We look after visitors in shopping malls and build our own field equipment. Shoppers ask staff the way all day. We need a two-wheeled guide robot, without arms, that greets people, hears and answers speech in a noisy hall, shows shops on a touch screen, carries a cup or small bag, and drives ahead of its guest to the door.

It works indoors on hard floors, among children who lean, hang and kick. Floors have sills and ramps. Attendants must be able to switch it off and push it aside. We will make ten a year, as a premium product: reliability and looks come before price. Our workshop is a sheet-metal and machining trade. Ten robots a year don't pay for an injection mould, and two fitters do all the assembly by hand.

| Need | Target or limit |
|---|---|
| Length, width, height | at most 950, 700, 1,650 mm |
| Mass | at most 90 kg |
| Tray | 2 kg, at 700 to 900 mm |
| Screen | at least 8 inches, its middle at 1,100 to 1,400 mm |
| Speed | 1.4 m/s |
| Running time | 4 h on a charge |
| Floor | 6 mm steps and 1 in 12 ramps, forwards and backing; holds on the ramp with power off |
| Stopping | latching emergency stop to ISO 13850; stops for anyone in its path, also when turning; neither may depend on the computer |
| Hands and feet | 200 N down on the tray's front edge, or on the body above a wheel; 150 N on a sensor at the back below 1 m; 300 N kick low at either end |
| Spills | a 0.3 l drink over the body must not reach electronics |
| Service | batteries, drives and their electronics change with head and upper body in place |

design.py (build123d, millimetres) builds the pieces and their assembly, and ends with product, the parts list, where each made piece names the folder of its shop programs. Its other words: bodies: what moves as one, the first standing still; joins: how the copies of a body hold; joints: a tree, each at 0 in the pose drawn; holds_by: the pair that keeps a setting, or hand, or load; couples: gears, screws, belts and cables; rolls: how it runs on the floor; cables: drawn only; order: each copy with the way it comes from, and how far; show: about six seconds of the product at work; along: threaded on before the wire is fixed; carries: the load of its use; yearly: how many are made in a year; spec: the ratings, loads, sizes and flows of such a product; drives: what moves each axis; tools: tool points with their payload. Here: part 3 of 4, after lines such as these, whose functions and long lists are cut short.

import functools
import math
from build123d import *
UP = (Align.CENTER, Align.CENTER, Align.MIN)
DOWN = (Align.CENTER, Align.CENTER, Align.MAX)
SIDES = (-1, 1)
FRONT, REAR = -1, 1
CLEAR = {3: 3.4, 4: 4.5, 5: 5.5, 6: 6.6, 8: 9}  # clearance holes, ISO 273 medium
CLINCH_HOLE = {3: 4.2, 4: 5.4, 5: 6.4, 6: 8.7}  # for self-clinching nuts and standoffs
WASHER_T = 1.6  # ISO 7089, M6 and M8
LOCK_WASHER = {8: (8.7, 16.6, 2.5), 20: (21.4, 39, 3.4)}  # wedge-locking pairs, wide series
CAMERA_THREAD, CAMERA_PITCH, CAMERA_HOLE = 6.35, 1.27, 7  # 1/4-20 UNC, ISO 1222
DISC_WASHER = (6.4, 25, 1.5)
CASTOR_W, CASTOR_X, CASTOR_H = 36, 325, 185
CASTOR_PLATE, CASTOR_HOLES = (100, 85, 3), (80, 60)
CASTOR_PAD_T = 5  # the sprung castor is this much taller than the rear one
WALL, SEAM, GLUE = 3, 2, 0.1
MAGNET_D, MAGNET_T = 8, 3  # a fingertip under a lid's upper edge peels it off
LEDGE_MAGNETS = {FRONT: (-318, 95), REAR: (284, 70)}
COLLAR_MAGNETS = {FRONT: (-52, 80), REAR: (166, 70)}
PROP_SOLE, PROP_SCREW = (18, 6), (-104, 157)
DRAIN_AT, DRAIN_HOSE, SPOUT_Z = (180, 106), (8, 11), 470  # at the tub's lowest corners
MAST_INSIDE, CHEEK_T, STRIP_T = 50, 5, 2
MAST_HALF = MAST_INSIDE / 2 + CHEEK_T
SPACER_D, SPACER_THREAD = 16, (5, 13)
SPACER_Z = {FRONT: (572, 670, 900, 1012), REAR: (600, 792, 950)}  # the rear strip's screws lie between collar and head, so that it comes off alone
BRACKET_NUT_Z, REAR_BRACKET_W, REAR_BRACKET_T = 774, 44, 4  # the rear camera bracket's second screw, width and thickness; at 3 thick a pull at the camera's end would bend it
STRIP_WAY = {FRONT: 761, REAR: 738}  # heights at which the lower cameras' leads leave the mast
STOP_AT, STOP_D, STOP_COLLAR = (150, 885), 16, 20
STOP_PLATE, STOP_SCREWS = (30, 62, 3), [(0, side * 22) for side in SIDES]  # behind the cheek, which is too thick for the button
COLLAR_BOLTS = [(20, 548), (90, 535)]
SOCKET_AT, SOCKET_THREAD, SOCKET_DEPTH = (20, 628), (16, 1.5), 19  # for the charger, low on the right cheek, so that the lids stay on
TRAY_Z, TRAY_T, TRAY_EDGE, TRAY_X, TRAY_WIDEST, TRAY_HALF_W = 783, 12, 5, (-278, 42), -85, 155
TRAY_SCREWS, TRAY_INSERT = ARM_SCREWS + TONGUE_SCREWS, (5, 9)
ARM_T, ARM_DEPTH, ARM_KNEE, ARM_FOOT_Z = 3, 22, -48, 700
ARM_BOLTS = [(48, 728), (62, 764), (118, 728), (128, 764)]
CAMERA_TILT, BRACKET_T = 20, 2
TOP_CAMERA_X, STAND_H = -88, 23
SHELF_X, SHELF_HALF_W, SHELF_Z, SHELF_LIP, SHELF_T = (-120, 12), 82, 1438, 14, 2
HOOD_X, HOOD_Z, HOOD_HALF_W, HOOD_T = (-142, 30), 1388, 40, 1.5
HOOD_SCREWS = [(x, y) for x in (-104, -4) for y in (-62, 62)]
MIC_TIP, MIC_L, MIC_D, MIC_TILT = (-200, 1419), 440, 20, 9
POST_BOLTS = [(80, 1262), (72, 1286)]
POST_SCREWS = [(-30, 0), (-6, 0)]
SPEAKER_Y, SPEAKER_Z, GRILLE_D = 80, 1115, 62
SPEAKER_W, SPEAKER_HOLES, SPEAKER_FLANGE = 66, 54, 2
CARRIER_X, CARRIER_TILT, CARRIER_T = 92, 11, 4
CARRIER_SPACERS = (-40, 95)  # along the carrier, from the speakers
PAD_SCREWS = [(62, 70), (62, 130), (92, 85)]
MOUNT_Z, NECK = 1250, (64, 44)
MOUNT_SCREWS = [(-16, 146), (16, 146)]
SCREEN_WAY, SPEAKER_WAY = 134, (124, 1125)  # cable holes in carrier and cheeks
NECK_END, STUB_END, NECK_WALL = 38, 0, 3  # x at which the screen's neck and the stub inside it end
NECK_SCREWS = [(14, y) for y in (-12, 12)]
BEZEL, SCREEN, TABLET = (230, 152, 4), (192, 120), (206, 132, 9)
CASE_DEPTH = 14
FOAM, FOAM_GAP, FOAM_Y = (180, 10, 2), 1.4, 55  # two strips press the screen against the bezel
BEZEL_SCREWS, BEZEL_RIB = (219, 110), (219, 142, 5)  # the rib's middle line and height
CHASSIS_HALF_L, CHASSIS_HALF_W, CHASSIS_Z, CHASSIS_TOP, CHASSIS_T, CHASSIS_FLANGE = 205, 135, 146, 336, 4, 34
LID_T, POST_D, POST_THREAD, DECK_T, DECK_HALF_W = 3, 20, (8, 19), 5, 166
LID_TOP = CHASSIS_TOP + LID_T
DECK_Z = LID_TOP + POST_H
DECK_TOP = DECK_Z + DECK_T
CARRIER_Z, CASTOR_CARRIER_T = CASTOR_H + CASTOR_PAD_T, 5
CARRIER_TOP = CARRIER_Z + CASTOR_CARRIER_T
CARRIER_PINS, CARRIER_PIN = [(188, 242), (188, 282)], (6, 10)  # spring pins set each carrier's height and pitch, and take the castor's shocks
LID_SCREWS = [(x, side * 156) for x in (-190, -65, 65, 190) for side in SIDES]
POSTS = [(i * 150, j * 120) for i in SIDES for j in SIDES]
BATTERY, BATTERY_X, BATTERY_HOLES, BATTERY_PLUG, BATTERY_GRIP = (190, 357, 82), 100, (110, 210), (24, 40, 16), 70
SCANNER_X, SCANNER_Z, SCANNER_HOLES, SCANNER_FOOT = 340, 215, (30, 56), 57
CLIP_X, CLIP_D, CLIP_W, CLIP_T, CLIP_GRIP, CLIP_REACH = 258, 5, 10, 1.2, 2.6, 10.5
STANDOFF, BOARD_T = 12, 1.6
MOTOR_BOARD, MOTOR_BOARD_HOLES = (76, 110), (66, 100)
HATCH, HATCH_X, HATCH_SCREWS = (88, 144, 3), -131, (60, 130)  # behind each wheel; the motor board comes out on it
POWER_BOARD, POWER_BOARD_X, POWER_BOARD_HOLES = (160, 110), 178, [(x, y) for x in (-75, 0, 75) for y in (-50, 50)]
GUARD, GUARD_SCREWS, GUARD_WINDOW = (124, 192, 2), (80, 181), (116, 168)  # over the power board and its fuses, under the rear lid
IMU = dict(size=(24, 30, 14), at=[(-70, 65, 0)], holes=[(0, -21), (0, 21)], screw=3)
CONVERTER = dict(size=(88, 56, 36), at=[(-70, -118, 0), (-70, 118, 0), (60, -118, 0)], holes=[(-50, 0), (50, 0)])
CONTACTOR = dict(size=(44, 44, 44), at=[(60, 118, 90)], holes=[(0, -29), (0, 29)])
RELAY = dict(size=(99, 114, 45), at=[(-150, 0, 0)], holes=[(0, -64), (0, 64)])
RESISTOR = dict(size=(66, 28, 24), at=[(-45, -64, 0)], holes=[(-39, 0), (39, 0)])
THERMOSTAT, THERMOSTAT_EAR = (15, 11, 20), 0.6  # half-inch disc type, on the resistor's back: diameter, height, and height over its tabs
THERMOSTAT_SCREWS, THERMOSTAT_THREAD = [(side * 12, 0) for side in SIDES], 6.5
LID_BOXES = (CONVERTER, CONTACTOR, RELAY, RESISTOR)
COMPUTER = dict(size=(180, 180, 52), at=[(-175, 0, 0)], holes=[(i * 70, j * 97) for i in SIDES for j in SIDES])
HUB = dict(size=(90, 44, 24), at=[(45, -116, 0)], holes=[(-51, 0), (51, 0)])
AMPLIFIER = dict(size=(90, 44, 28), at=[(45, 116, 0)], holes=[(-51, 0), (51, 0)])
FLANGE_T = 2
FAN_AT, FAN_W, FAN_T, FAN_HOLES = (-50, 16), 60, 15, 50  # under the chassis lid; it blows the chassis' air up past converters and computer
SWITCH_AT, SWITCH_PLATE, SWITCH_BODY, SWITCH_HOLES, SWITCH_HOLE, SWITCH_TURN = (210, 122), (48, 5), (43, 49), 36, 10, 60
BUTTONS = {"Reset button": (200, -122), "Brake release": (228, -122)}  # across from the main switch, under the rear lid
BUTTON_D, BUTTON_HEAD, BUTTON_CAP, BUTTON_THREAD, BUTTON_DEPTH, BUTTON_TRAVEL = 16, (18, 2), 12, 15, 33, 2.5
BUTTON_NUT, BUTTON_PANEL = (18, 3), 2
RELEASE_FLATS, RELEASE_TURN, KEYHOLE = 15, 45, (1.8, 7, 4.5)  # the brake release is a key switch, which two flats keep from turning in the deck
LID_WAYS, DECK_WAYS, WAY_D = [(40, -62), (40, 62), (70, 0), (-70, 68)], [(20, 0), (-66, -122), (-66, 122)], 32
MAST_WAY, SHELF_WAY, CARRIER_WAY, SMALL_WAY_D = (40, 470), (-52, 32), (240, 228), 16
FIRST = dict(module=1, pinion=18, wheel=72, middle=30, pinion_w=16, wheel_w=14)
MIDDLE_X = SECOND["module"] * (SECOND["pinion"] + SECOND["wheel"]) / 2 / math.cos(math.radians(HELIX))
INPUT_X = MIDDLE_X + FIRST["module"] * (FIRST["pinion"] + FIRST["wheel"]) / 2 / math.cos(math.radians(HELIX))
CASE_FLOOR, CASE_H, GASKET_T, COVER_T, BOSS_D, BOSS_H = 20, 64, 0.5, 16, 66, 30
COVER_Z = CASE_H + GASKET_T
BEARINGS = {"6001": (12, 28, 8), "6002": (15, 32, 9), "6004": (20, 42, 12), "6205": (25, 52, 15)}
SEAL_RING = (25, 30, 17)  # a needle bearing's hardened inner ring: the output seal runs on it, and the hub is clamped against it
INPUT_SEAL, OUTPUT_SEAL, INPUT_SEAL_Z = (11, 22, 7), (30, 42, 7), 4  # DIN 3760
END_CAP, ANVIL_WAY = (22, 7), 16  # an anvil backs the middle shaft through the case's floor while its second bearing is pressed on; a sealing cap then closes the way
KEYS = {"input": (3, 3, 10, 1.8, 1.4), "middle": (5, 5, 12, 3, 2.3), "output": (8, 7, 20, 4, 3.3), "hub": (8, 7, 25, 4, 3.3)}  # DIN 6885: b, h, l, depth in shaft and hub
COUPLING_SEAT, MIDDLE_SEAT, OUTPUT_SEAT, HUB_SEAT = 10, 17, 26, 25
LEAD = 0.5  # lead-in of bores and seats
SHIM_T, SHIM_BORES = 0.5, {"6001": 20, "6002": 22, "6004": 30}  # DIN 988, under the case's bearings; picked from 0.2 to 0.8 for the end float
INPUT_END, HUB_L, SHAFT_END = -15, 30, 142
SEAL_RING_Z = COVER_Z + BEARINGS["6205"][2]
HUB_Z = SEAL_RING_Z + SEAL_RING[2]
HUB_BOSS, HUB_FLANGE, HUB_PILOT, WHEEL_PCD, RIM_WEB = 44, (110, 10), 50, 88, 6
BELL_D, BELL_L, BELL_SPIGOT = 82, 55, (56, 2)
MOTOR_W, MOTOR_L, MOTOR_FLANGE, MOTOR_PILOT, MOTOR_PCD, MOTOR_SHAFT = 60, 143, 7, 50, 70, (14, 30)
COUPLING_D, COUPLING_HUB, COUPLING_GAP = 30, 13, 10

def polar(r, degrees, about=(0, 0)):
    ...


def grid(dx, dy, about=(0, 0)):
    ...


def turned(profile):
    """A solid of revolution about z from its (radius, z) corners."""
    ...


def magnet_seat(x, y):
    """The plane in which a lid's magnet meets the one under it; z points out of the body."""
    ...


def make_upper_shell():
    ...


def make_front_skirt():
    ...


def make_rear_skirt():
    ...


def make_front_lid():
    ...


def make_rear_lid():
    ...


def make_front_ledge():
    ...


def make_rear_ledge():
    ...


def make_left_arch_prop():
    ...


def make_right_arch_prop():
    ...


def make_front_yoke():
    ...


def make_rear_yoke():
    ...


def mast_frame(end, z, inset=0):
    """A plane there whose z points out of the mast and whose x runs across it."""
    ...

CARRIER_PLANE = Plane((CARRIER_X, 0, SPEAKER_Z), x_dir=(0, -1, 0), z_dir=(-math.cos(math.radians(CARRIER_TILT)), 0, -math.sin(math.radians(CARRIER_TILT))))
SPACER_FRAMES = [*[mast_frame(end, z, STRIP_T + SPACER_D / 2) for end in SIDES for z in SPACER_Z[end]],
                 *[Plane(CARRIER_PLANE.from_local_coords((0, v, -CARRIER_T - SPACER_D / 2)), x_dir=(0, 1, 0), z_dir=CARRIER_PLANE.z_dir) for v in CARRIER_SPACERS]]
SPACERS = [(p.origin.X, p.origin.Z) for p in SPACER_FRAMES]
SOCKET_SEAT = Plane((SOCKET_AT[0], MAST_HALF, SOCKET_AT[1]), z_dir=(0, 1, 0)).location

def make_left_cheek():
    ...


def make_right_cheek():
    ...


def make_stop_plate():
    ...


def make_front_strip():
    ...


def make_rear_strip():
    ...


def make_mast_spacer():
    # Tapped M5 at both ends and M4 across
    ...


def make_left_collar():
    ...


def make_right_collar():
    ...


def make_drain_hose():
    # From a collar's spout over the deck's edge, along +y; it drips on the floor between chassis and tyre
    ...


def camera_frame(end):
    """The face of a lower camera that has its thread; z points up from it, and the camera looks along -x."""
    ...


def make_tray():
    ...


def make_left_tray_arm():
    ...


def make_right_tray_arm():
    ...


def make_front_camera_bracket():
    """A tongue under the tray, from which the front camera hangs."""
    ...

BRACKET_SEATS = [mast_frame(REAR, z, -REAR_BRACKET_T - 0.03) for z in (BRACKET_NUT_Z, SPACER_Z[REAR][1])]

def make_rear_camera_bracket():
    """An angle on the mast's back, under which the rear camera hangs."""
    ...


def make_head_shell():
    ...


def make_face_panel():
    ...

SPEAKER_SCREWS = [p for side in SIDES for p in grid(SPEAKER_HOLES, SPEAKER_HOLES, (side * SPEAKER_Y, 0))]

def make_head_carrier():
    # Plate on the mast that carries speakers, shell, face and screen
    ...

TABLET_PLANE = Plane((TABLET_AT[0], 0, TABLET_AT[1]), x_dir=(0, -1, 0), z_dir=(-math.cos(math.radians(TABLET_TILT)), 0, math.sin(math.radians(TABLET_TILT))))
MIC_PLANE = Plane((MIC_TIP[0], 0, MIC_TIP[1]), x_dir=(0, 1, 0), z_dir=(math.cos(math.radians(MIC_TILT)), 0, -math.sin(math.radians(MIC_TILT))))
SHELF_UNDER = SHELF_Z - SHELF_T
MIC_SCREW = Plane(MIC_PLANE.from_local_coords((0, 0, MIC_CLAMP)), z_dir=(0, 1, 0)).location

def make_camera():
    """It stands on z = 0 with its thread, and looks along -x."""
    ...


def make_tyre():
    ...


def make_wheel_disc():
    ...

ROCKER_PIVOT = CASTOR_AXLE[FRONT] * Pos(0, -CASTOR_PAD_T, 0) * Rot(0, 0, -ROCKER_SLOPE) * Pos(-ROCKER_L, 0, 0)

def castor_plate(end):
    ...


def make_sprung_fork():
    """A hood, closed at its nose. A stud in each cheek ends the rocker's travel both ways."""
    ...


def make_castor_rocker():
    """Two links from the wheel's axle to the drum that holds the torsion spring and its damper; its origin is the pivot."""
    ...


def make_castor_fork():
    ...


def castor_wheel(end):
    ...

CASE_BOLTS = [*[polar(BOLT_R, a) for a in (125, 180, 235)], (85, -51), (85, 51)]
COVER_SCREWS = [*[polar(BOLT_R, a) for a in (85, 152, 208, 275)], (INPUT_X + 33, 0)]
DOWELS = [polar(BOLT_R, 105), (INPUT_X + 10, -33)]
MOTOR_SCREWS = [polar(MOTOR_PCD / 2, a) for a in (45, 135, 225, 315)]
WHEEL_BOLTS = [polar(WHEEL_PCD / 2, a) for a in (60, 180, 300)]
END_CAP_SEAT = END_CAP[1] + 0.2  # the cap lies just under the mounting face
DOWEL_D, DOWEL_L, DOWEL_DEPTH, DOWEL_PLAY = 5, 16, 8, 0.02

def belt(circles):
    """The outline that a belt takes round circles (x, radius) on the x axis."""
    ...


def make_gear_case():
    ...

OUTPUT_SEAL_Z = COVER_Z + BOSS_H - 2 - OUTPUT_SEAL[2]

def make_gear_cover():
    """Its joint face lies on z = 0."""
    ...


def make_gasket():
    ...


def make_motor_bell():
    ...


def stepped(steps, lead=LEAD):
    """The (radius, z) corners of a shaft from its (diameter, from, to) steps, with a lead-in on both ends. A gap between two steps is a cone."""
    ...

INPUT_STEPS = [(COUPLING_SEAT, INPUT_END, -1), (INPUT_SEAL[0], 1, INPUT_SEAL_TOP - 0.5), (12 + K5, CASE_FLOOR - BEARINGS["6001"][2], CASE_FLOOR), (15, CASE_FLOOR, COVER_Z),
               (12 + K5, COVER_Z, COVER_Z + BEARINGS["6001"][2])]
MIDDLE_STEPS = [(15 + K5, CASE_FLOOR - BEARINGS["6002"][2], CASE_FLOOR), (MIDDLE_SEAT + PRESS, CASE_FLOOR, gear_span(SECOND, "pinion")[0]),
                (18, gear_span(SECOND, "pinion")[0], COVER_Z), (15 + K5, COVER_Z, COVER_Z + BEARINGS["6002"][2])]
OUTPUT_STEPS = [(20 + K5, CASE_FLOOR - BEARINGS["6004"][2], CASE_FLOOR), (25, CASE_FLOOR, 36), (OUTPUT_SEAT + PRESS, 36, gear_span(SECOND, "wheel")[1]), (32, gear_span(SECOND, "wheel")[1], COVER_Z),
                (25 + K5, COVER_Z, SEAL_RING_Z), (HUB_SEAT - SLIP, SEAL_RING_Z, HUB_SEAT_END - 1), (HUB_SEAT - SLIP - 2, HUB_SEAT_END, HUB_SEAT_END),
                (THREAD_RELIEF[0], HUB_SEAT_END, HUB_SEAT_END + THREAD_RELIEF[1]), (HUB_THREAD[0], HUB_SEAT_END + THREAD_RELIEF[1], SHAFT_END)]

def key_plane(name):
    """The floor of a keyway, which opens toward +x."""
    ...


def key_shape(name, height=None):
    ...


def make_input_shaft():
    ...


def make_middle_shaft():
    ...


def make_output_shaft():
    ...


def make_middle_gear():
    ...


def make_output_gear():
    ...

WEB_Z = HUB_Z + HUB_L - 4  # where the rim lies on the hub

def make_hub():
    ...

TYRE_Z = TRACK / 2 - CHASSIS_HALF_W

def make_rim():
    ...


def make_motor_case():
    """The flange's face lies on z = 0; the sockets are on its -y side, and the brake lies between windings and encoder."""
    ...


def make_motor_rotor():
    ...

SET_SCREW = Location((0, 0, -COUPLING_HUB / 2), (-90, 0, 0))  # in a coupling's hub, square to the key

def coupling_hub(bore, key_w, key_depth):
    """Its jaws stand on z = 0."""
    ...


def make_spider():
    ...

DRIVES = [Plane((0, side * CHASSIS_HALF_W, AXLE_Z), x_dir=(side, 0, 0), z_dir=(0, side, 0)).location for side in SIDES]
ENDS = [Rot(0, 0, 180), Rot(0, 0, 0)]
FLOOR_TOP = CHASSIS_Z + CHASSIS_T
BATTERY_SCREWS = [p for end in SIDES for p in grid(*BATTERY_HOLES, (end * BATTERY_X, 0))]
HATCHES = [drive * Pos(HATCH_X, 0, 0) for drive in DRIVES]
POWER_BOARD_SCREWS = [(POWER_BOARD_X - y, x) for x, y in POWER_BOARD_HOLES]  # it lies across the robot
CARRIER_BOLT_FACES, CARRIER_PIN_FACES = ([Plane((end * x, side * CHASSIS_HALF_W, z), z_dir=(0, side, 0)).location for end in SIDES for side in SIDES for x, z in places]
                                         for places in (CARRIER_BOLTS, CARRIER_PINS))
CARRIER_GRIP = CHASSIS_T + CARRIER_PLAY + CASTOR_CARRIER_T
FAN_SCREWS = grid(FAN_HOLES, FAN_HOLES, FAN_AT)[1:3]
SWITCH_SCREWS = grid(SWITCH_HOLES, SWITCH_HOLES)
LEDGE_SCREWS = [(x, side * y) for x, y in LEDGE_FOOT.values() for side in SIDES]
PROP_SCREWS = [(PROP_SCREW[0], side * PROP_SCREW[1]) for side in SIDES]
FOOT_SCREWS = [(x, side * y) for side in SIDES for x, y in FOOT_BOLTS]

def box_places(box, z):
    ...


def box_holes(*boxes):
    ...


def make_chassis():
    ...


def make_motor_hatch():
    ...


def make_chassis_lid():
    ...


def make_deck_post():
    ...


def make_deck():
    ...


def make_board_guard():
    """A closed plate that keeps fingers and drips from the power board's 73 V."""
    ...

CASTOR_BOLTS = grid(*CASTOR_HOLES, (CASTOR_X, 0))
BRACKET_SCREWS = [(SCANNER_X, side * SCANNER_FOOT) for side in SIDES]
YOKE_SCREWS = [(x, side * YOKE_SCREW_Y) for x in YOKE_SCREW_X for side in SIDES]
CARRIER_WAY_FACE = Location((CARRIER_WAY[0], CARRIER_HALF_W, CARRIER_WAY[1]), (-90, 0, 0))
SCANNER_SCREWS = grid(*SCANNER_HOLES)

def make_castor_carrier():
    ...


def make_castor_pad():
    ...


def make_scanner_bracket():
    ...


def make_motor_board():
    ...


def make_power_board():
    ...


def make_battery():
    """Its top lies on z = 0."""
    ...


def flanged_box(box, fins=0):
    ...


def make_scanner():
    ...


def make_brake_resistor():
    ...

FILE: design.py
def make_thermostat():
    """Its sensing face lies on z = 0."""
    d, height, top = THERMOSTAT
    with BuildPart() as thermostat:
        with BuildSketch():
            add(belt([(THERMOSTAT_SCREWS[0][0], 4), (0, d / 2 + 2.5), (THERMOSTAT_SCREWS[1][0], 4)]))
            with Locations(*THERMOSTAT_SCREWS):
                Circle(CLEAR[3] / 2, mode=Mode.SUBTRACT)
        extrude(amount=THERMOSTAT_EAR)
        Cylinder(d / 2, height, align=UP)
        with Locations((0, 0, height)):  # tabs
            with GridLocations(12, 0, 2, 1):
                Box(0.8, 6.3, top - height, align=UP)
    return thermostat.part


def make_screen_foam():
    with BuildPart() as strip:
        Box(*FOAM, align=UP)
    return strip.part


def make_speaker():
    """The back of its flange lies on z = 0."""
    with BuildPart() as speaker:
        with BuildSketch():
            RectangleRounded(SPEAKER_W, SPEAKER_W, 6)
            with GridLocations(SPEAKER_HOLES, SPEAKER_HOLES, 2, 2):
                Circle(CLEAR[3] / 2, mode=Mode.SUBTRACT)
        extrude(amount=SPEAKER_FLANGE)
        add(turned([(0, 0), (27, 0), (27, -3), (14, -11), (14, -18), (0, -18)]))
        add(turned([(0, SPEAKER_FLANGE), (26, SPEAKER_FLANGE), (8, -7), (0, -4)]), mode=Mode.SUBTRACT)
    return speaker.part


def make_fan_frame():
    with BuildPart() as frame:
        with BuildSketch():
            RectangleRounded(FAN_W, FAN_W, 4)
            Circle(FAN_W / 2 - 1.5, mode=Mode.SUBTRACT)
            with GridLocations(FAN_HOLES, FAN_HOLES, 2, 2):
                Circle(CLEAR[4] / 2, mode=Mode.SUBTRACT)
        extrude(amount=FAN_T)
        with BuildSketch():
            Circle(13)
            Rectangle(FAN_W - 2, 3)
            Rectangle(3, FAN_W - 2)
        extrude(amount=2)
        Cylinder(2, FAN_T - 2, align=UP)
        with Locations((0, 0, FAN_T - 2)):
            Cylinder(4, 1, align=UP)
    return frame.part


def make_fan_rotor():
    with BuildPart() as rotor:
        add(turned([(2.05, 2.1), (13, 2.1), (13, FAN_T - 2.1), (2.05, FAN_T - 2.1)]))
        with PolarLocations(19.5, 7):
            with Locations((0, 0, FAN_T / 2)):
                Box(15, 12, 1, rotation=(35, 0, 0))
    return rotor.part


def make_switch_plate():
    size, t = SWITCH_PLATE
    with BuildPart() as plate:
        with BuildSketch():
            RectangleRounded(size, size, 3)
            Circle(4, mode=Mode.SUBTRACT)
        extrude(amount=t)
        with Locations(*[(x, y, t) for x, y in SWITCH_SCREWS]):
            CounterBoreHole(2.1, 4.1, t / 2)
    return plate.part


def make_switch_contacts():
    size, depth = SWITCH_BODY
    with BuildPart() as body:
        with BuildSketch(Plane.XY.offset(-DECK_T)):
            RectangleRounded(size, size, 4)
        extrude(amount=-depth)
        with Locations((0, 0, -DECK_T)):
            Hole(3, 6)
            with Locations(*SWITCH_SCREWS):
                Hole(4 / 2, 12)
    return body.part


def make_switch_knob():
    seat = SWITCH_PLATE[1] + 0.1
    with BuildPart() as knob:
        add(turned([(0, -DECK_T - 5), (2.9, -DECK_T - 5), (2.9, seat), (14.5, seat), (14.5, seat + 3), (0, seat + 3)]))
        with BuildSketch(Plane.XY.offset(seat)):
            SlotOverall(34, 8, rotation=90)
        extrude(amount=20)
    return knob.part


def make_charge_socket():
    """Its three pins stand deep in a shroud and are dead behind the blocking diodes; the charger's live lead has the female contacts."""
    r = SOCKET_THREAD[0] / 2
    with BuildPart() as socket:
        add(turned([(0, -SOCKET_DEPTH), (4, -SOCKET_DEPTH), (4, -15), (r, -15), (r, 0), (10, 0), (10, 2), (6, 2), (6, -11), (0, -11)]))
        with Locations((0, 0, -11)):
            with PolarLocations(2.8, 3):
                Cylinder(0.8, 7, align=UP)
    return socket.part


def make_button_body():
    """Its head seats on z = 0."""
    head_d, head_h = BUTTON_HEAD
    with BuildPart() as body:
        Cylinder(head_d / 2, head_h, align=UP)
        chamfer(body.edges().sort_by(Axis.Z)[-1], 0.8)
        Cylinder(BUTTON_D / 2, BUTTON_THREAD, align=DOWN)
        Cylinder(BUTTON_D / 2 - 1, BUTTON_DEPTH - 7, align=DOWN)  # contact block and its tabs
        with GridLocations(4, 0, 3, 1):
            Box(0.5, 2.8, BUTTON_DEPTH, align=DOWN)
        with Locations((0, 0, 2 - BUTTON_DEPTH)):
            Cylinder(0.6, 9, rotation=(0, 90, 0), mode=Mode.SUBTRACT)
        with Locations((0, 0, head_h)):
            Hole(BUTTON_CAP / 2 + 0.1, 2.6 + BUTTON_TRAVEL)
    return body.part


def make_release_body():
    with BuildPart() as body:
        add(make_button_body())
        with GridLocations(RELEASE_FLATS + BUTTON_D, 0, 2, 1):
            Box(BUTTON_D, BUTTON_D, BUTTON_THREAD, align=DOWN, mode=Mode.SUBTRACT)
    return body.part


def make_release_cap():
    """The lock's barrel. The attendant keeps the key, which comes out only at 0."""
    with BuildPart() as barrel:
        with Locations((0, 0, BUTTON_HEAD[1] + 0.3)):
            Cylinder(BUTTON_CAP / 2, 2.8 + BUTTON_TRAVEL, align=DOWN)
            Box(*KEYHOLE, align=DOWN, mode=Mode.SUBTRACT)
    return barrel.part


def make_button_nut():
    with BuildPart() as ring_nut:
        with BuildSketch(Plane.XY.offset(-BUTTON_PANEL)):
            RegularPolygon(BUTTON_NUT[0] / 2, 6, major_radius=False)
            Circle(BUTTON_D / 2 + 0.04, mode=Mode.SUBTRACT)
        extrude(amount=-BUTTON_NUT[1])
    return ring_nut.part


def make_button_cap():
    with BuildPart() as cap:
        with Locations((0, 0, BUTTON_HEAD[1] - 2.5)):
            Cylinder(BUTTON_CAP / 2, 2.8, align=UP)
        fillet(cap.edges().sort_by(Axis.Z)[-1], 0.25)
    return cap.part


STOP_TRAVEL, STOP_THREAD, STOP_DEPTH, STOP_PANEL = 4, 9.5, 28, 2  # its collar seats on z = 0, and its nut is drawn behind a panel of 2
STOP_COLLAR_H, STOP_HEAD, STOP_RISE, STOP_STEM, STOP_BLOCK, STOP_POLES = 5, (30, 14), 27, 0.82 * STOP_D, (6.4, 17.8), 3


def make_stop_body():
    with BuildPart() as body:
        Cylinder(STOP_COLLAR / 2, STOP_COLLAR_H, align=UP)
        fillet(body.edges().group_by(Axis.Z)[-1], 1.2)
        Cylinder(STOP_D / 2, STOP_THREAD, align=DOWN)
        Cylinder(STOP_STEM / 2 + 0.15, STOP_COLLAR_H, align=UP, mode=Mode.SUBTRACT)
    return body.part


def make_stop_head():
    d, height = STOP_HEAD
    with BuildPart() as head:
        with Locations((0, 0, STOP_RISE)):
            Cylinder(d / 2, height, align=DOWN)
        fillet(head.edges().group_by(Axis.Z)[-1], height / 2)
        fillet(head.edges().group_by(Axis.Z)[0], 1.5)
        with Locations((0, 0, STOP_COLLAR_H - 0.8)):
            Cylinder(STOP_STEM / 2, STOP_RISE - STOP_COLLAR_H - 2, align=UP)
        with BuildSketch(Plane.XY.offset(STOP_RISE)):  # arrows that show the way to turn
            for a in (0, 120, 240):
                SlotArc(CenterArc((0, 0), 0.19 * d, a, 60), 0.035 * d)
                with Locations(Location(polar(0.19 * d, a), a + 30)):
                    RegularPolygon(0.07 * d, 3)
        extrude(amount=-0.7, mode=Mode.SUBTRACT)
    return head.part


def make_stop_nut():
    with BuildPart() as part:
        with BuildSketch(Plane.XY.offset(-STOP_PANEL)):
            Circle(STOP_COLLAR / 2)
            Circle(STOP_D / 2, mode=Mode.SUBTRACT)
            with PolarLocations(STOP_COLLAR / 2, 12):
                Circle(1, mode=Mode.SUBTRACT)
        extrude(amount=-4)
    return part.part


def make_stop_contacts():
    width, length = STOP_BLOCK
    with BuildPart() as contacts:
        with BuildSketch(Plane.XY.offset(-STOP_THREAD)):
            RectangleRounded(STOP_COLLAR, STOP_COLLAR, 2)
        extrude(amount=-6)
        with Locations((0, 0, -STOP_DEPTH)):
            with GridLocations(width, 0, STOP_POLES, 1):
                Box(width - 0.3, length, STOP_DEPTH - STOP_THREAD - 6, align=UP)
            with GridLocations(width, length - 4.5, STOP_POLES, 2):  # solder tabs
                Box(2.8, 0.5, 6, align=DOWN)
    return contacts.part


def make_cable_clip():
    """The lead runs along y, and the screw stands at +x."""
    loop, bend, end = (CLIP_D + CLIP_T) / 2, 1 + CLIP_T / 2, CLIP_REACH + CLIP_W / 2
    middle, upper = loop + CLIP_T / 2, CLIP_GRIP - CLIP_T / 2
    fall = math.degrees(math.asin((middle - upper - bend) / (loop + bend)))
    knee = polar(loop + bend, fall)[0]
    with BuildPart() as clip:
        with BuildLine(Plane.XZ) as path:
            Line((end, CLIP_T / 2), (0, CLIP_T / 2))
            CenterArc((0, middle), loop, -90, -270 - fall)
            CenterArc((knee, upper + bend), bend, 180 - fall, 90 + fall)
            Line((knee, upper), (end, upper))
        with BuildSketch(Plane((end, 0, CLIP_T / 2), x_dir=(0, 1, 0), z_dir=(-1, 0, 0))):
            Rectangle(CLIP_W, CLIP_T)
        sweep(path=path.line)
        with Locations((CLIP_REACH, 0)):
            Cylinder(4.4 / 2, CLIP_W, mode=Mode.SUBTRACT)
        fillet(clip.edges().filter_by(Axis.Z).group_by(Axis.X)[-1], 4)
    return clip.part


def shim(size):
    return ring(SHIM_BORES[size], BEARINGS[size][1] - 0.1, SHIM_T)


def ring(inside, outside, height):
    with BuildPart() as part:
        Cylinder(outside / 2, height, align=UP)
        Cylinder(inside / 2, height, align=UP, mode=Mode.SUBTRACT)
    return part.part


def grommet(hole, panel):
    """For a panel from z = 0 down to -panel."""
    r = hole / 2
    return turned([(r - 2, 1.5), (r + 2, 1.5), (r + 2, 0), (r, 0), (r, -panel), (r + 1, -panel), (r + 1, -panel - 1.5), (r - 2, -panel - 1.5)])


def bearing_ring(size, outer):
    bore, outside, width = BEARINGS[size]
    race = bore + 0.32 * (outside - bore)
    return ring(race + 0.5, outside, width) if outer else ring(bore, race, width)


def make_seal_ring():
    bore, outside, width = SEAL_RING
    with BuildPart() as part:
        add(ring(bore, outside, width))
        chamfer(part.edges().filter_by(GeomType.CIRCLE).group_by(SortBy.RADIUS)[-1].sort_by(Axis.Z)[0], 1, 0.4)  # leads it through the seal's lip
    return part.part


def shaft_seal(d, outside, width):
    r, big = d / 2, outside / 2
    return turned([(r + 1.5, 0), (big, 0), (big, width), (big - 1.5, width), (big - 1.5, 2), (r + 2.2, 2), (r + 2.2, width - 1), (r + 1, width - 1), (r, width - 2)])


def make_end_cap():
    """A rubber-covered steel cup, closed at z = 0."""
    d, width = END_CAP
    with BuildPart() as cap:
        Cylinder(d / 2, width, align=UP)
        chamfer(cap.edges().filter_by(GeomType.CIRCLE), LEAD)
        with Locations((0, 0, width)):
            Hole(d / 2 - 1.5, width - 1.5)
    return cap.part


HEADS = {"ISO4762": {3: (5.5, 3), 4: (7, 4), 5: (8.5, 5), 6: (10, 6), 8: (13, 8)}, "ISO7380": {3: (5.7, 1.65), 4: (7.6, 2.2), 6: (10.5, 3.3), CAMERA_THREAD: (11, 3.3)}, "ISO10642": {5: (11.2, 3.1)}}


@functools.cache
def screw(standard, d, length):
    head, height = HEADS[standard][d]
    r, shank = head / 2, [(0, -length), (d * 0.38, -length), (d / 2, 0.12 * d - length)]
    top = 0 if standard == "ISO10642" else height
    with BuildPart() as part:
        add(turned(shank + {"ISO4762": [(d / 2, 0), (r, 0), (r, 0.9 * height), (r - 0.1 * height, height)], "ISO7380": [(d / 2, 0), (r, 0), (r, 0.2 * height), (0.8 * r, 0.7 * height), (0.45 * r, height)],
                            "ISO10642": [(d / 2, -height), (r, 0)]}[standard] + [(0, top)]))
        with BuildSketch(Plane.XY.offset(top)):
            RegularPolygon((0.4 if standard == "ISO4762" else 0.3) * d, 6, major_radius=False)
        extrude(amount=-0.55 * height, mode=Mode.SUBTRACT)
    return part.part


def nut(d, flats, height, collar=0):
    with BuildPart() as part:
        with BuildSketch():
            RegularPolygon(flats / 2, 6, major_radius=False)
        extrude(amount=height)
        Cylinder(flats / 2 - 0.5, height + collar, align=UP)
        Hole(d / 2)
    return part.part


def clinch_nut(d):
    outside, height = {4: (7.9, 2), 5: (8.7, 2), 6: (11, 4)}[d]
    return turned([(d / 2, -0.9), (CLINCH_HOLE[d] / 2, -0.9), (CLINCH_HOLE[d] / 2, 0), (outside / 2, 0), (outside / 2, height), (d / 2, height)])


def insert(d, length):
    return turned([(d / 2, -length), (d / 2 + 0.5, -length), (d / 2 + 0.5, 0), (d / 2, 0)])


def pin(d, z0, z1):
    return turned(stepped([(d, z0, z1)], 0.1 * min(d, z1 - z0)))


def spring_pin(d, length):
    """Driven in below z = 0."""
    with BuildPart() as part:
        add(pin(d, -length, 0))
        Cylinder(0.3 * d, length, align=DOWN, mode=Mode.SUBTRACT)
        Box(d, 0.1 * d, length, align=(Align.MIN, Align.CENTER, Align.MAX), mode=Mode.SUBTRACT)
    return part.part


# ======== Where each copy stands

FLIP = Rot(180, 0, 0)
HERE = [Location()]
CASTORS = [Location((-CASTOR_X, 0, CARRIER_Z)), Location((CASTOR_X, 0, CASTOR_H))]
MOTOR_TURN = Rot(0, 0, 180 / FIRST["pinion"])  # a gap of the pinion faces the middle gear
MOTOR_FACE = Pos(INPUT_X, 0, -BELL_L)
CARRIER = CARRIER_PLANE.location
TABLET_FACE = TABLET_PLANE.location
CAMERA_SEATS = [camera_frame(end).location for end in SIDES]
LEDGE_SEATS = [magnet_seat(x, side * y).location for x, y in LEDGE_MAGNETS.values() for side in SIDES]
COLLAR_SEATS = [magnet_seat(x, side * y).location for x, y in COLLAR_MAGNETS.values() for side in SIDES]
BRACKET_SPACER = len(SPACER_Z[FRONT]) + 1  # the spacer whose screw also holds the camera bracket
STOP_SEAT = Plane((STOP_AT[0], MAST_INSIDE / 2, STOP_AT[1]), x_dir=(-1, 0, 0), z_dir=(0, 1, 0)).location

GUARD_SEAT, SWITCH_SEAT = Pos(POWER_BOARD_X, 0, DECK_TOP), Pos(*SWITCH_AT, DECK_TOP)
THERMOSTAT_SEAT = box_places(RESISTOR, LID_TOP + RESISTOR["size"][2])


def at(points, z, turn=Location()):
    return [Pos(x, y, z) * turn for x, y in points]


def on(frames, places):
    return [frame * place for frame in frames for place in places]


def across(points, y, turn=Location()):
    """Places on the left and then the right side of the mast, with z pointing outward."""
    return [Plane((x, side * y, z), z_dir=(0, side, 0)).location * turn for side in SIDES for x, z in points]


INPUT_AXIS, MIDDLE_AXIS = on(DRIVES, [Pos(INPUT_X, 0, 0) * MOTOR_TURN]), on(DRIVES, [Pos(MIDDLE_X, 0, 0)])
BEARING_PLACES = {
    "Input bearing": ("6001", on(INPUT_AXIS, [Pos(0, 0, INPUT_STEPS[2][1]), Pos(0, 0, COVER_Z)])),
    "Middle bearing": ("6002", on(MIDDLE_AXIS, [Pos(0, 0, MIDDLE_STEPS[0][1]), Pos(0, 0, COVER_Z)])),
    "Axle tail bearing": ("6004", on(DRIVES, [Pos(0, 0, OUTPUT_STEPS[0][1])])),
    "Axle main bearing": ("6205", on(DRIVES, [Pos(0, 0, COVER_Z)])),
}

PLACES = {
    **{f"{name} {part}": places for name, (_, places) in BEARING_PLACES.items() for part in ("inner ring", "outer ring")},
    **{f"{name} shim": [place * Pos(0, 0, -SHIM_T) for place in places[::len(places) // 2]] for name, (size, places) in BEARING_PLACES.items() if size in SHIM_BORES},
    "Gear case": DRIVES, "Gasket": on(DRIVES, [Pos(0, 0, CASE_H)]), "Gear cover": on(DRIVES, [Pos(0, 0, COVER_Z)]),
    "Input shaft": INPUT_AXIS, "Middle shaft": MIDDLE_AXIS, "Middle gear": MIDDLE_AXIS, "Output shaft": DRIVES, "Output gear": DRIVES, "Hub": DRIVES,
    "Input key": on(INPUT_AXIS, [key_plane("input").location]), "Middle key": on(MIDDLE_AXIS, [key_plane("middle").location]),
    "Output key": on(DRIVES, [key_plane("output").location]), "Hub key": on(DRIVES, [key_plane("hub").location]),
    "Input seal": on(INPUT_AXIS, [Pos(0, 0, INPUT_SEAL_Z)]), "Seal ring": on(DRIVES, [Pos(0, 0, SEAL_RING_Z)]), "Output seal": on(DRIVES, [Pos(0, 0, OUTPUT_SEAL_Z + OUTPUT_SEAL[2]) * FLIP]),
    "End cap": on(MIDDLE_AXIS, [Pos(0, 0, END_CAP_SEAT - END_CAP[1])]),
    "Case dowel": on(DRIVES, at(DOWELS, CASE_H - DOWEL_DEPTH)), "Cover screw": on(DRIVES, at(COVER_SCREWS, COVER_Z + COVER_T)),
    "Gearbox bolt": on(DRIVES, at(CASE_BOLTS, COVER_Z + COVER_T)), "Gearbox nut": on(DRIVES, at(CASE_BOLTS, -CHASSIS_T, FLIP)),
    "Motor bell": on(DRIVES, [Pos(INPUT_X, 0, 0)]), "Motor case": on(DRIVES, [MOTOR_FACE]), "Motor rotor": on(DRIVES, [MOTOR_FACE * MOTOR_TURN]),
    "Motor screw": on(on(DRIVES, [MOTOR_FACE]), at(MOTOR_SCREWS, -MOTOR_FLANGE, FLIP)),
    "Motor coupling hub": on(INPUT_AXIS, [Pos(0, 0, INPUT_END - COUPLING_GAP)]), "Coupling spider": on(INPUT_AXIS, [Pos(0, 0, INPUT_END - COUPLING_GAP)]),
    "Gearbox coupling hub": on(INPUT_AXIS, [Pos(0, 0, INPUT_END) * FLIP]),
    "Coupling screw": on(INPUT_AXIS, [Pos(0, 0, INPUT_END) * FLIP * SET_SCREW * Pos(0, 0, INPUT_STEPS[0][0] / 2 + 8), Pos(0, 0, INPUT_END - COUPLING_GAP) * SET_SCREW * Pos(0, 0, MOTOR_SHAFT[0] / 2 + 8)]),
    "Hub washer": on(DRIVES, [Pos(0, 0, HUB_Z + HUB_L)]), "Hub nut": on(DRIVES, [Pos(0, 0, HUB_Z + HUB_L + LOCK_WASHER[20][2])]),
    **{name: on(DRIVES, [Pos(0, 0, TYRE_Z)]) for name in ("Rim", "Tyre", "Wheel disc")},
    "Wheel washer": on(DRIVES, at(WHEEL_BOLTS, WEB_Z + RIM_WEB)), "Wheel bolt": on(DRIVES, at(WHEEL_BOLTS, WEB_Z + RIM_WEB + LOCK_WASHER[8][2])),
    "Disc washer": on(DRIVES, [Pos(0, 0, SHAFT_END + WALL)]), "Disc screw": on(DRIVES, [Pos(0, 0, SHAFT_END + WALL + DISC_WASHER[2])]),

    "Battery": at([(end * BATTERY_X, 0) for end in SIDES], CHASSIS_Z), "Battery nut": at(BATTERY_SCREWS, FLOOR_TOP), "Battery screw": at(BATTERY_SCREWS, CHASSIS_Z - BATTERY_GRIP, FLIP),
    "Inertial unit": box_places(IMU, CHASSIS_Z + STANDOFF), "Inertial unit standoff": at(box_holes(IMU), CHASSIS_Z), "Inertial unit screw": at(box_holes(IMU), CHASSIS_Z + STANDOFF + FLANGE_T),
    "Motor hatch": HATCHES, "Hatch nut": on(HATCHES, at(grid(*HATCH_SCREWS), -CHASSIS_T, FLIP)), "Hatch screw": on(HATCHES, at(grid(*HATCH_SCREWS), HATCH[2])),
    "Motor board": on(HATCHES, [Pos(0, 0, HATCH[2] - STANDOFF) * FLIP]), "Motor board standoff": on(HATCHES, at(grid(*MOTOR_BOARD_HOLES), HATCH[2], FLIP)),
    "Motor board screw": on(HATCHES, at(grid(*MOTOR_BOARD_HOLES), HATCH[2] - STANDOFF - BOARD_T, FLIP)),
    "Castor carrier": ENDS, "Carrier grommet": on(ENDS, [CARRIER_WAY_FACE]), "Castor pad": CASTORS[1:],
    "Front castor plate": CASTORS[:1], "Front castor fork": CASTORS[:1], "Front castor rocker": [CASTORS[0] * ROCKER_PIVOT], "Front castor wheel": [Pos(0, 0, -CASTOR_PAD_T) * CASTORS[0]],
    "Rear castor plate": CASTORS[1:], "Rear castor fork": CASTORS[1:], "Rear castor wheel": CASTORS[1:],
    "Front castor bolt": on(ENDS[:1], at(CASTOR_BOLTS, CARRIER_TOP)), "Rear castor bolt": at(CASTOR_BOLTS, CARRIER_TOP), "Castor nut": on(CASTORS, at(grid(*CASTOR_HOLES), -CASTOR_PLATE[2], FLIP)),
    "Carrier washer": CARRIER_BOLT_FACES, "Carrier bolt": on(CARRIER_BOLT_FACES, [Pos(0, 0, WASHER_T)]), "Carrier nut": on(CARRIER_BOLT_FACES, [Pos(0, 0, -CARRIER_GRIP) * FLIP]),
    "Carrier pin": CARRIER_PIN_FACES,
    "Scanner bracket": on(ENDS, [Pos(SCANNER_X, 0, CARRIER_TOP)]), "Scanner": on(ENDS, [Pos(SCANNER_X, 0, SCANNER_Z)]),
    "Scanner screw": on(on(ENDS, [Pos(SCANNER_X, 0, 0)]), at(SCANNER_SCREWS, SCANNER_Z - BRACKET_T, FLIP)), "Scanner bracket screw": on(ENDS, at(BRACKET_SCREWS, CARRIER_TOP + BRACKET_T)),
    "Cable clip": on(ENDS, [Pos(CLIP_X, 0, CARRIER_TOP) * Rot(0, 0, 90)]), "Clip washer": on(ENDS, [Pos(CLIP_X, CLIP_REACH, CARRIER_TOP + CLIP_GRIP)]),
    "Clip screw": on(ENDS, [Pos(CLIP_X, CLIP_REACH, CARRIER_TOP + CLIP_GRIP + 0.8)]),
    "Chassis lid": [Pos(0, 0, CHASSIS_TOP)], "Lid screw": at(LID_SCREWS, LID_TOP), "Lid nut": at(LID_SCREWS, CHASSIS_TOP - CHASSIS_T, FLIP), "Lid grommet": at(LID_WAYS, LID_TOP),
    "Deck post": at(POSTS, LID_TOP), "Lower post washer": at(POSTS, CHASSIS_TOP, FLIP), "Lower post screw": at(POSTS, CHASSIS_TOP - WASHER_T, FLIP),
    "Upper post washer": at(POSTS, DECK_TOP), "Upper post screw": at(POSTS, DECK_TOP + WASHER_T),
    "Power board": [Pos(POWER_BOARD_X, 0, CHASSIS_TOP + STANDOFF) * Rot(0, 0, 90)], "Power board standoff": at(POWER_BOARD_SCREWS, CHASSIS_TOP),
    "Power board screw": at(POWER_BOARD_SCREWS, CHASSIS_TOP + STANDOFF + BOARD_T),
    **{f"Converter {volts} V": [place] for volts, place in zip((24, 12, 5), box_places(CONVERTER, LID_TOP))}, "Contactor": box_places(CONTACTOR, LID_TOP), "Safety relay": box_places(RELAY, LID_TOP),
    "Brake resistor": box_places(RESISTOR, LID_TOP), "Thermostat": THERMOSTAT_SEAT, "Thermostat screw": on(THERMOSTAT_SEAT, at(THERMOSTAT_SCREWS, THERMOSTAT_EAR)),
    "Converter nut": at(box_holes(*LID_BOXES), CHASSIS_TOP, FLIP), "Converter screw": at(box_holes(*LID_BOXES), LID_TOP + FLANGE_T),
    "Deck": [Pos(0, 0, DECK_Z)], "Deck grommet": at(DECK_WAYS, DECK_TOP),
    "Computer": box_places(COMPUTER, DECK_TOP), "USB hub": box_places(HUB, DECK_TOP), "Amplifier": box_places(AMPLIFIER, DECK_TOP),
    "Main switch plate": [SWITCH_SEAT], "Main switch contacts": [SWITCH_SEAT], "Main switch knob": [SWITCH_SEAT * Rot(0, 0, -SWITCH_TURN)],
    "Switch screw": on([SWITCH_SEAT], at(SWITCH_SCREWS, SWITCH_PLATE[1] / 2)), "Charge socket": [SOCKET_SEAT],
    **{f"{name} {part}": at([xy], z) for name, xy in BUTTONS.items() for part, z in (("body", DECK_TOP), ("cap", DECK_TOP), ("nut", DECK_Z + BUTTON_PANEL))},
    "Deck screw": at(box_holes(COMPUTER, HUB, AMPLIFIER), DECK_TOP + FLANGE_T), "Board guard": [GUARD_SEAT], "Guard screw": on([GUARD_SEAT], at(grid(*GUARD_SCREWS), GUARD[2])),
    "Fan frame": at([FAN_AT], CHASSIS_TOP, FLIP), "Fan rotor": at([FAN_AT], CHASSIS_TOP, FLIP), "Fan screw": at(FAN_SCREWS, LID_TOP), "Fan nut": at(FAN_SCREWS, CHASSIS_TOP - FAN_T, FLIP),

    "Mast spacer": [frame.location for frame in SPACER_FRAMES], "Cheek screw": across(SPACERS, MAST_HALF),
    "Strip screw": [frame.location * Pos(0, 0, SPACER_D / 2 + STRIP_T) for k, frame in enumerate(SPACER_FRAMES[:-2]) if k != BRACKET_SPACER],
    "Camera bracket screw": [seat.location for seat in BRACKET_SEATS], "Camera bracket nut": [mast_frame(REAR, BRACKET_NUT_Z, STRIP_T + 0.01).location * FLIP],
    "Foot washer": at(FOOT_SCREWS, DECK_TOP + CHEEK_T) + at(FOOT_SCREWS, DECK_Z, FLIP),
    "Foot bolt": at(FOOT_SCREWS, DECK_TOP + CHEEK_T + WASHER_T), "Foot nut": at(FOOT_SCREWS, DECK_Z - WASHER_T, FLIP),
    "Mast grommet": across([MAST_WAY], MAST_HALF), "Head grommet": across([SPEAKER_WAY], MAST_HALF),
    "Camera grommet": [*[mast_frame(end, z).location for end, z in STRIP_WAY.items()], Pos(*SHELF_WAY, SHELF_Z)],
    "Stop plate": [STOP_SEAT], "Stop plate nut": on([STOP_SEAT], at(STOP_SCREWS, -STOP_PLATE[2], FLIP)), "Stop plate screw": on([STOP_SEAT], at(STOP_SCREWS, CHEEK_T)),
    "Stop button body": [STOP_SEAT], "Stop button head": [STOP_SEAT], "Stop button contacts": [STOP_SEAT], "Stop button nut": [STOP_SEAT * Pos(0, 0, STOP_PANEL - STOP_PLATE[2])],
    "Arm screw": across(ARM_BOLTS, MAST_HALF), "Arm nut": across(ARM_BOLTS, MAST_INSIDE / 2 - ARM_T, FLIP),
    "Tray": [Pos(0, 0, TRAY_Z)], "Tray insert": at(TRAY_SCREWS, TRAY_Z, FLIP), "Tray screw": at(TRAY_SCREWS, TRAY_Z - ARM_T, FLIP),
    "Depth camera": [*on(CAMERA_SEATS, [FLIP]), Pos(TOP_CAMERA_X, 0, SHELF_Z + STAND_H)],
    "Camera screw": [seat * Pos(0, 0, t) for seat, t in zip(CAMERA_SEATS, (ARM_T, REAR_BRACKET_T))],
    "Collar screw": across(COLLAR_BOLTS, MAST_HALF + 4), "Collar magnet": on(COLLAR_SEATS, [Pos(0, 0, -MAGNET_T)]), "Ledge magnet": on(LEDGE_SEATS, [Pos(0, 0, -MAGNET_T)]),
    "Lid magnet": [*LEDGE_SEATS[:2], *COLLAR_SEATS[:2], *LEDGE_SEATS[2:], *COLLAR_SEATS[2:]],
    "Arch prop screw": at(PROP_SCREWS, DECK_TOP + PROP_SOLE[1]), "Drain hose": [Pos(DRAIN_AT[0], side * DRAIN_AT[1], 0) * turn for side, turn in zip(SIDES, ENDS)],
    "Ledge screw": at(LEDGE_SCREWS, DECK_TOP + 6), "Yoke insert": on(ENDS, at(YOKE_SCREWS, CARRIER_TOP, FLIP)), "Yoke screw": on(ENDS, at(YOKE_SCREWS, CARRIER_Z, FLIP)),

    "Head carrier": [CARRIER], "Screen grommet": [CARRIER * Pos(0, SCREEN_WAY, 0)], "Head carrier screw": on([CARRIER], at([(0, v) for v in CARRIER_SPACERS], 0)),
    "Speaker": on([CARRIER], at([(-side * SPEAKER_Y, 0) for side in SIDES], 0)), "Speaker screw": on([CARRIER], at(SPEAKER_SCREWS, SPEAKER_FLANGE + 2)),
    "Head pad insert": on([CARRIER], at([(-side * u, v) for side in SIDES for u, v in PAD_SCREWS], -CARRIER_T)),
    "Head pad screw": on([CARRIER], at([(-side * u, v) for side in SIDES for u, v in PAD_SCREWS], 0)), "Face mount screw": on([CARRIER], at(MOUNT_SCREWS, 5)),
    "Neck insert": at(NECK_SCREWS, MOUNT_Z - NECK[1] / 2 + NECK_WALL, FLIP), "Neck screw": at(NECK_SCREWS, MOUNT_Z - NECK[1] / 2, FLIP),
    "Bezel": [TABLET_FACE], "Touch screen": [TABLET_FACE * Pos(0, 0, -BEZEL[2])], "Bezel insert": on([TABLET_FACE], at(grid(*BEZEL_SCREWS), -BEZEL[2] - BEZEL_RIB[2], FLIP)),
    "Screen foam": on([TABLET_FACE], at([(0, side * FOAM_Y) for side in SIDES], -BEZEL[2] - TABLET[2] - FOAM_GAP)),
    "Bezel screw": on([TABLET_FACE], at(grid(*BEZEL_SCREWS), -BEZEL[2] - CASE_DEPTH, FLIP)),
    "Post screw": across(POST_BOLTS, MAST_HALF),
    "Shelf screw": at(POST_SCREWS, SHELF_Z),
    "Hood nut": at(HOOD_SCREWS, SHELF_UNDER - HOOD_T, FLIP), "Hood screw": at(HOOD_SCREWS, SHELF_Z),
    "Camera stand": [Pos(TOP_CAMERA_X, 0, SHELF_Z)], "Stand screw": [Pos(TOP_CAMERA_X, 0, SHELF_UNDER) * FLIP],
    "Microphone": [MIC_PLANE.location], "Microphone screw": [MIC_SCREW * Pos(0, 0, MIC_D / 2 + 6)],
}


def copies(name, shape):
    return [place * shape for place in PLACES.get(name, HERE)]


if __name__ == "__main__":
    assembly = Compound(children=[
        make_upper_shell(),  # Upper shell-1
        make_front_skirt(),  # Front skirt-1
        make_rear_skirt(),  # Rear skirt-1
        make_front_lid(),  # Front lid-1
        make_rear_lid(),  # Rear lid-1
        make_front_ledge(),  # Front ledge-1
        make_rear_ledge(),  # Rear ledge-1
        make_left_arch_prop(),  # Left arch prop-1
        make_right_arch_prop(),  # Right arch prop-1
        *copies("Arch prop screw", screw("ISO4762", 4, 12)),  # Arch prop screw
        make_front_yoke(),  # Front yoke-1
        make_rear_yoke(),  # Rear yoke-1
        make_left_collar(),  # Left collar-1
        make_right_collar(),  # Right collar-1
        *copies("Drain hose", make_drain_hose()),  # Drain hose
        *copies("Lid magnet", pin(MAGNET_D, 0, MAGNET_T)),  # Lid magnet
        *copies("Ledge magnet", pin(MAGNET_D, 0, MAGNET_T)),  # Ledge magnet
        *copies("Collar magnet", pin(MAGNET_D, 0, MAGNET_T)),  # Collar magnet
        *copies("Ledge screw", screw("ISO4762", 4, 12)),  # Ledge screw
        *copies("Yoke insert", insert(5, 10)),  # Yoke insert
        *copies("Yoke screw", screw("ISO4762", 5, 16)),  # Yoke screw
        *copies("Collar screw", screw("ISO4762", 5, 10)),  # Collar screw
        make_chassis(),  # Chassis-1
        *copies("Chassis lid", make_chassis_lid()),  # Chassis lid
        *copies("Lid nut", clinch_nut(6)),  # Lid nut
        *copies("Lid screw", screw("ISO4762", 6, 12)),  # Lid screw
        *copies("Lid grommet", grommet(WAY_D, LID_T)),  # Lid grommet
        *copies("Battery", make_battery()),  # Battery
        *copies("Battery nut", clinch_nut(6)),  # Battery nut
        *copies("Battery screw", screw("ISO4762", 6, 80)),  # Battery screw
        *copies("Inertial unit", flanged_box(IMU)),  # Inertial unit
        *copies("Inertial unit standoff", ring(3, CLINCH_HOLE[3], STANDOFF)),  # Inertial unit standoff
        *copies("Inertial unit screw", screw("ISO4762", 3, 8)),  # Inertial unit screw
        *copies("Motor hatch", make_motor_hatch()),  # Motor hatch
        *copies("Hatch nut", clinch_nut(5)),  # Hatch nut
        *copies("Hatch screw", screw("ISO4762", 5, 10)),  # Hatch screw
        *copies("Motor board", make_motor_board()),  # Motor board
        *copies("Motor board standoff", ring(3, CLINCH_HOLE[3], STANDOFF)),  # Motor board standoff
        *copies("Motor board screw", screw("ISO4762", 3, 8)),  # Motor board screw
        *copies("Gear case", make_gear_case()),  # Gear case
        *copies("Gear cover", make_gear_cover()),  # Gear cover
        *copies("Gasket", make_gasket()),  # Gasket
        *copies("Case dowel", pin(DOWEL_D, 0, DOWEL_L)),  # Case dowel
        *copies("Cover screw", screw("ISO4762", 5, 25)),  # Cover screw
        *copies("Gearbox bolt", screw("ISO4762", 6, 90)),  # Gearbox bolt
        *copies("Gearbox nut", clinch_nut(6)),  # Gearbox nut
        *copies("Input shaft", make_input_shaft()),  # Input shaft
        *copies("Middle shaft", make_middle_shaft()),  # Middle shaft
        *copies("Middle gear", make_middle_gear()),  # Middle gear
        *copies("Output shaft", make_output_shaft()),  # Output shaft
        *copies("Output gear", make_output_gear()),  # Output gear
        *copies("Input key", key_shape("input")),  # Input key
        *copies("Middle key", key_shape("middle")),  # Middle key
        *copies("Output key", key_shape("output")),  # Output key
        *copies("Hub key", key_shape("hub")),  # Hub key
        *copies("Input bearing inner ring", bearing_ring("6001", False)),  # Input bearing inner ring
        *copies("Input bearing outer ring", bearing_ring("6001", True)),  # Input bearing outer ring
        *copies("Middle bearing inner ring", bearing_ring("6002", False)),  # Middle bearing inner ring
        *copies("Middle bearing outer ring", bearing_ring("6002", True)),  # Middle bearing outer ring
        *copies("Axle tail bearing inner ring", bearing_ring("6004", False)),  # Axle tail bearing inner ring
        *copies("Axle tail bearing outer ring", bearing_ring("6004", True)),  # Axle tail bearing outer ring
        *copies("Axle main bearing inner ring", bearing_ring("6205", False)),  # Axle main bearing inner ring
        *copies("Axle main bearing outer ring", bearing_ring("6205", True)),  # Axle main bearing outer ring
        *copies("Input bearing shim", shim("6001")),  # Input bearing shim
        *copies("Middle bearing shim", shim("6002")),  # Middle bearing shim
        *copies("Axle tail bearing shim", shim("6004")),  # Axle tail bearing shim
        *copies("Input seal", shaft_seal(*INPUT_SEAL)),  # Input seal
        *copies("Output seal", shaft_seal(*OUTPUT_SEAL)),  # Output seal
        *copies("End cap", make_end_cap()),  # End cap
        *copies("Seal ring", make_seal_ring()),  # Seal ring
        *copies("Motor bell", make_motor_bell()),  # Motor bell
        *copies("Motor case", make_motor_case()),  # Motor case
        *copies("Motor rotor", make_motor_rotor()),  # Motor rotor
        *copies("Motor screw", screw("ISO4762", 5, 70)),  # Motor screw
        *copies("Motor coupling hub", coupling_hub(MOTOR_SHAFT[0], 5, 2.3)),  # Motor coupling hub
        *copies("Gearbox coupling hub", coupling_hub(COUPLING_SEAT, KEYS["input"][0], KEYS["input"][4])),  # Gearbox coupling hub
        *copies("Coupling screw", pin(4, -8, 0)),  # Coupling screw
        *copies("Coupling spider", make_spider()),  # Coupling spider
        *copies("Hub", make_hub()),  # Hub
        *copies("Hub washer", ring(*LOCK_WASHER[20])),  # Hub washer
        *copies("Hub nut", nut(20, 30, 10)),  # Hub nut
        *copies("Rim", make_rim()),  # Rim
        *copies("Tyre", make_tyre()),  # Tyre
        *copies("Wheel washer", ring(*LOCK_WASHER[8])),  # Wheel washer
        *copies("Wheel bolt", screw("ISO4762", 8, 20)),  # Wheel bolt
        *copies("Wheel disc", make_wheel_disc()),  # Wheel disc
        *copies("Disc washer", ring(*DISC_WASHER)),  # Disc washer
        *copies("Disc screw", screw("ISO7380", 6, 12)),  # Disc screw
        *copies("Castor carrier", make_castor_carrier()),  # Castor carrier
        *copies("Carrier grommet", grommet(SMALL_WAY_D, CASTOR_CARRIER_T)),  # Carrier grommet
        *copies("Carrier washer", ring(8.4, 16, WASHER_T)),  # Carrier washer
        *copies("Carrier bolt", screw("ISO4762", 8, 25)),  # Carrier bolt
        *copies("Carrier nut", nut(8, 13, 6.8, 2.4)),  # Carrier nut
        *copies("Carrier pin", spring_pin(*CARRIER_PIN)),  # Carrier pin
        *copies("Castor pad", make_castor_pad()),  # Castor pad
        *copies("Front castor plate", castor_plate(FRONT)),  # Front castor plate
        *copies("Front castor fork", make_sprung_fork()),  # Front castor fork
        *copies("Front castor rocker", make_castor_rocker()),  # Front castor rocker
        *copies("Front castor wheel", castor_wheel(FRONT)),  # Front castor wheel
        *copies("Front castor bolt", screw("ISO4762", 8, 20)),  # Front castor bolt
        *copies("Rear castor plate", castor_plate(REAR)),  # Rear castor plate
        *copies("Rear castor fork", make_castor_fork()),  # Rear castor fork
        *copies("Rear castor wheel", castor_wheel(REAR)),  # Rear castor wheel
        *copies("Rear castor bolt", screw("ISO4762", 8, 25)),  # Rear castor bolt
        *copies("Castor nut", nut(8, 13, 6.8, 2.4)),  # Castor nut
        *copies("Scanner", make_scanner()),  # Scanner
        *copies("Scanner bracket", make_scanner_bracket()),  # Scanner bracket
        *copies("Scanner screw", screw("ISO4762", 4, 8)),  # Scanner screw
        *copies("Scanner bracket screw", screw("ISO4762", 5, 8)),  # Scanner bracket screw
        *copies("Cable clip", make_cable_clip()),  # Cable clip
        *copies("Clip washer", ring(4.3, 9, 0.8)),  # Clip washer
        *copies("Clip screw", screw("ISO4762", 4, 8)),  # Clip screw
        *copies("Power board", make_power_board()),  # Power board
        *copies("Power board standoff", ring(3, CLINCH_HOLE[3], STANDOFF)),  # Power board standoff
        *copies("Power board screw", screw("ISO4762", 3, 8)),  # Power board screw
        *copies("Converter 24 V", flanged_box(CONVERTER, 7)),  # Converter 24 V
        *copies("Converter 12 V", flanged_box(CONVERTER, 7)),  # Converter 12 V
        *copies("Converter 5 V", flanged_box(CONVERTER, 7)),  # Converter 5 V
        *copies("Contactor", flanged_box(CONTACTOR)),  # Contactor
        *copies("Safety relay", flanged_box(RELAY)),  # Safety relay
        *copies("Brake resistor", make_brake_resistor()),  # Brake resistor
        *copies("Thermostat", make_thermostat()),  # Thermostat
        *copies("Thermostat screw", screw("ISO4762", 3, 6)),  # Thermostat screw
        *copies("Converter nut", clinch_nut(4)),  # Converter nut
        *copies("Converter screw", screw("ISO4762", 4, 8)),  # Converter screw
        *copies("Deck post", make_deck_post()),  # Deck post
        *copies("Lower post washer", ring(8.4, 16, WASHER_T)),  # Lower post washer
        *copies("Lower post screw", screw("ISO4762", 8, 20)),  # Lower post screw
        *copies("Upper post washer", ring(8.4, 16, WASHER_T)),  # Upper post washer
        *copies("Upper post screw", screw("ISO4762", 8, 20)),  # Upper post screw
        *copies("Deck", make_deck()),  # Deck
        *copies("Deck grommet", grommet(WAY_D, DECK_T)),  # Deck grommet
        *copies("Computer", flanged_box(COMPUTER, 17)),  # Computer
        *copies("USB hub", flanged_box(HUB)),  # USB hub
        *copies("Amplifier", flanged_box(AMPLIFIER)),  # Amplifier
        *copies("Main switch contacts", make_switch_contacts()),  # Main switch contacts
        *copies("Main switch plate", make_switch_plate()),  # Main switch plate
        *copies("Main switch knob", make_switch_knob()),  # Main switch knob
        *copies("Switch screw", screw("ISO7380", 4, 16)),  # Switch screw
        *copies("Charge socket", make_charge_socket()),  # Charge socket
        *copies("Reset button body", make_button_body()),  # Reset button body
        *copies("Reset button cap", make_button_cap()),  # Reset button cap
        *copies("Reset button nut", make_button_nut()),  # Reset button nut
        *copies("Brake release body", make_release_body()),  # Brake release body
        *copies("Brake release cap", make_release_cap()),  # Brake release cap
        *copies("Brake release nut", make_button_nut()),  # Brake release nut
        *copies("Deck screw", screw("ISO4762", 4, 8)),  # Deck screw
        *copies("Board guard", make_board_guard()),  # Board guard
        *copies("Guard screw", screw("ISO4762", 4, 8)),  # Guard screw
        *copies("Fan frame", make_fan_frame()),  # Fan frame
        *copies("Fan rotor", make_fan_rotor()),  # Fan rotor
        *copies("Fan screw", screw("ISO4762", 4, 25)),  # Fan screw
        *copies("Fan nut", nut(4, 7, 3.2, 1.8)),  # Fan nut
        make_left_cheek(),  # Left cheek-1
        make_right_cheek(),  # Right cheek-1
        make_front_strip(),  # Front strip-1
        make_rear_strip(),  # Rear strip-1
        *copies("Mast spacer", make_mast_spacer()),  # Mast spacer
        *copies("Cheek screw", screw("ISO10642", 5, 16)),  # Cheek screw
        *copies("Strip screw", screw("ISO7380", 4, 12)),  # Strip screw
        *copies("Foot washer", ring(8.4, 16, WASHER_T)),  # Foot washer
        *copies("Foot bolt", screw("ISO4762", 8, 25)),  # Foot bolt
        *copies("Foot nut", nut(8, 13, 6.8, 2.4)),  # Foot nut
        *copies("Mast grommet", grommet(WAY_D, CHEEK_T)),  # Mast grommet
        *copies("Head grommet", grommet(SMALL_WAY_D, CHEEK_T)),  # Head grommet
        *copies("Camera grommet", grommet(SMALL_WAY_D, STRIP_T)),  # Camera grommet
        *copies("Stop plate", make_stop_plate()),  # Stop plate
        *copies("Stop plate nut", clinch_nut(5)),  # Stop plate nut
        *copies("Stop plate screw", screw("ISO10642", 5, 12)),  # Stop plate screw
        *copies("Stop button body", make_stop_body()),  # Stop button body
        *copies("Stop button contacts", make_stop_contacts()),  # Stop button contacts
        *copies("Stop button head", make_stop_head()),  # Stop button head
        *copies("Stop button nut", make_stop_nut()),  # Stop button nut
        make_left_tray_arm(),  # Left tray arm-1
        make_right_tray_arm(),  # Right tray arm-1

        *copies("Arm nut", clinch_nut(5)),  # Arm nut
        *copies("Arm screw", screw("ISO10642", 5, 12)),  # Arm screw
        *copies("Tray", make_tray()),  # Tray
        *copies("Tray insert", insert(4, 8)),  # Tray insert
        *copies("Tray screw", screw("ISO7380", 4, 10)),  # Tray screw
        make_front_camera_bracket(),  # Front camera bracket-1
        make_rear_camera_bracket(),  # Rear camera bracket-1
        *copies("Camera bracket screw", screw("ISO7380", 4, 12)),  # Camera bracket screw
        *copies("Camera bracket nut", nut(4, 7, 3.2, 1.8)),  # Camera bracket nut
        *copies("Depth camera", make_camera()),  # Depth camera
        *copies("Camera screw", screw("ISO7380", CAMERA_THREAD, 11.1)),  # Camera screw
        make_head_shell(),  # Head shell-1
        make_face_panel(),  # Face panel-1
        *copies("Head carrier", make_head_carrier()),  # Head carrier
        *copies("Screen grommet", grommet(SMALL_WAY_D, CARRIER_T)),  # Screen grommet
        *copies("Head carrier screw", screw("ISO7380", 4, 12)),  # Head carrier screw
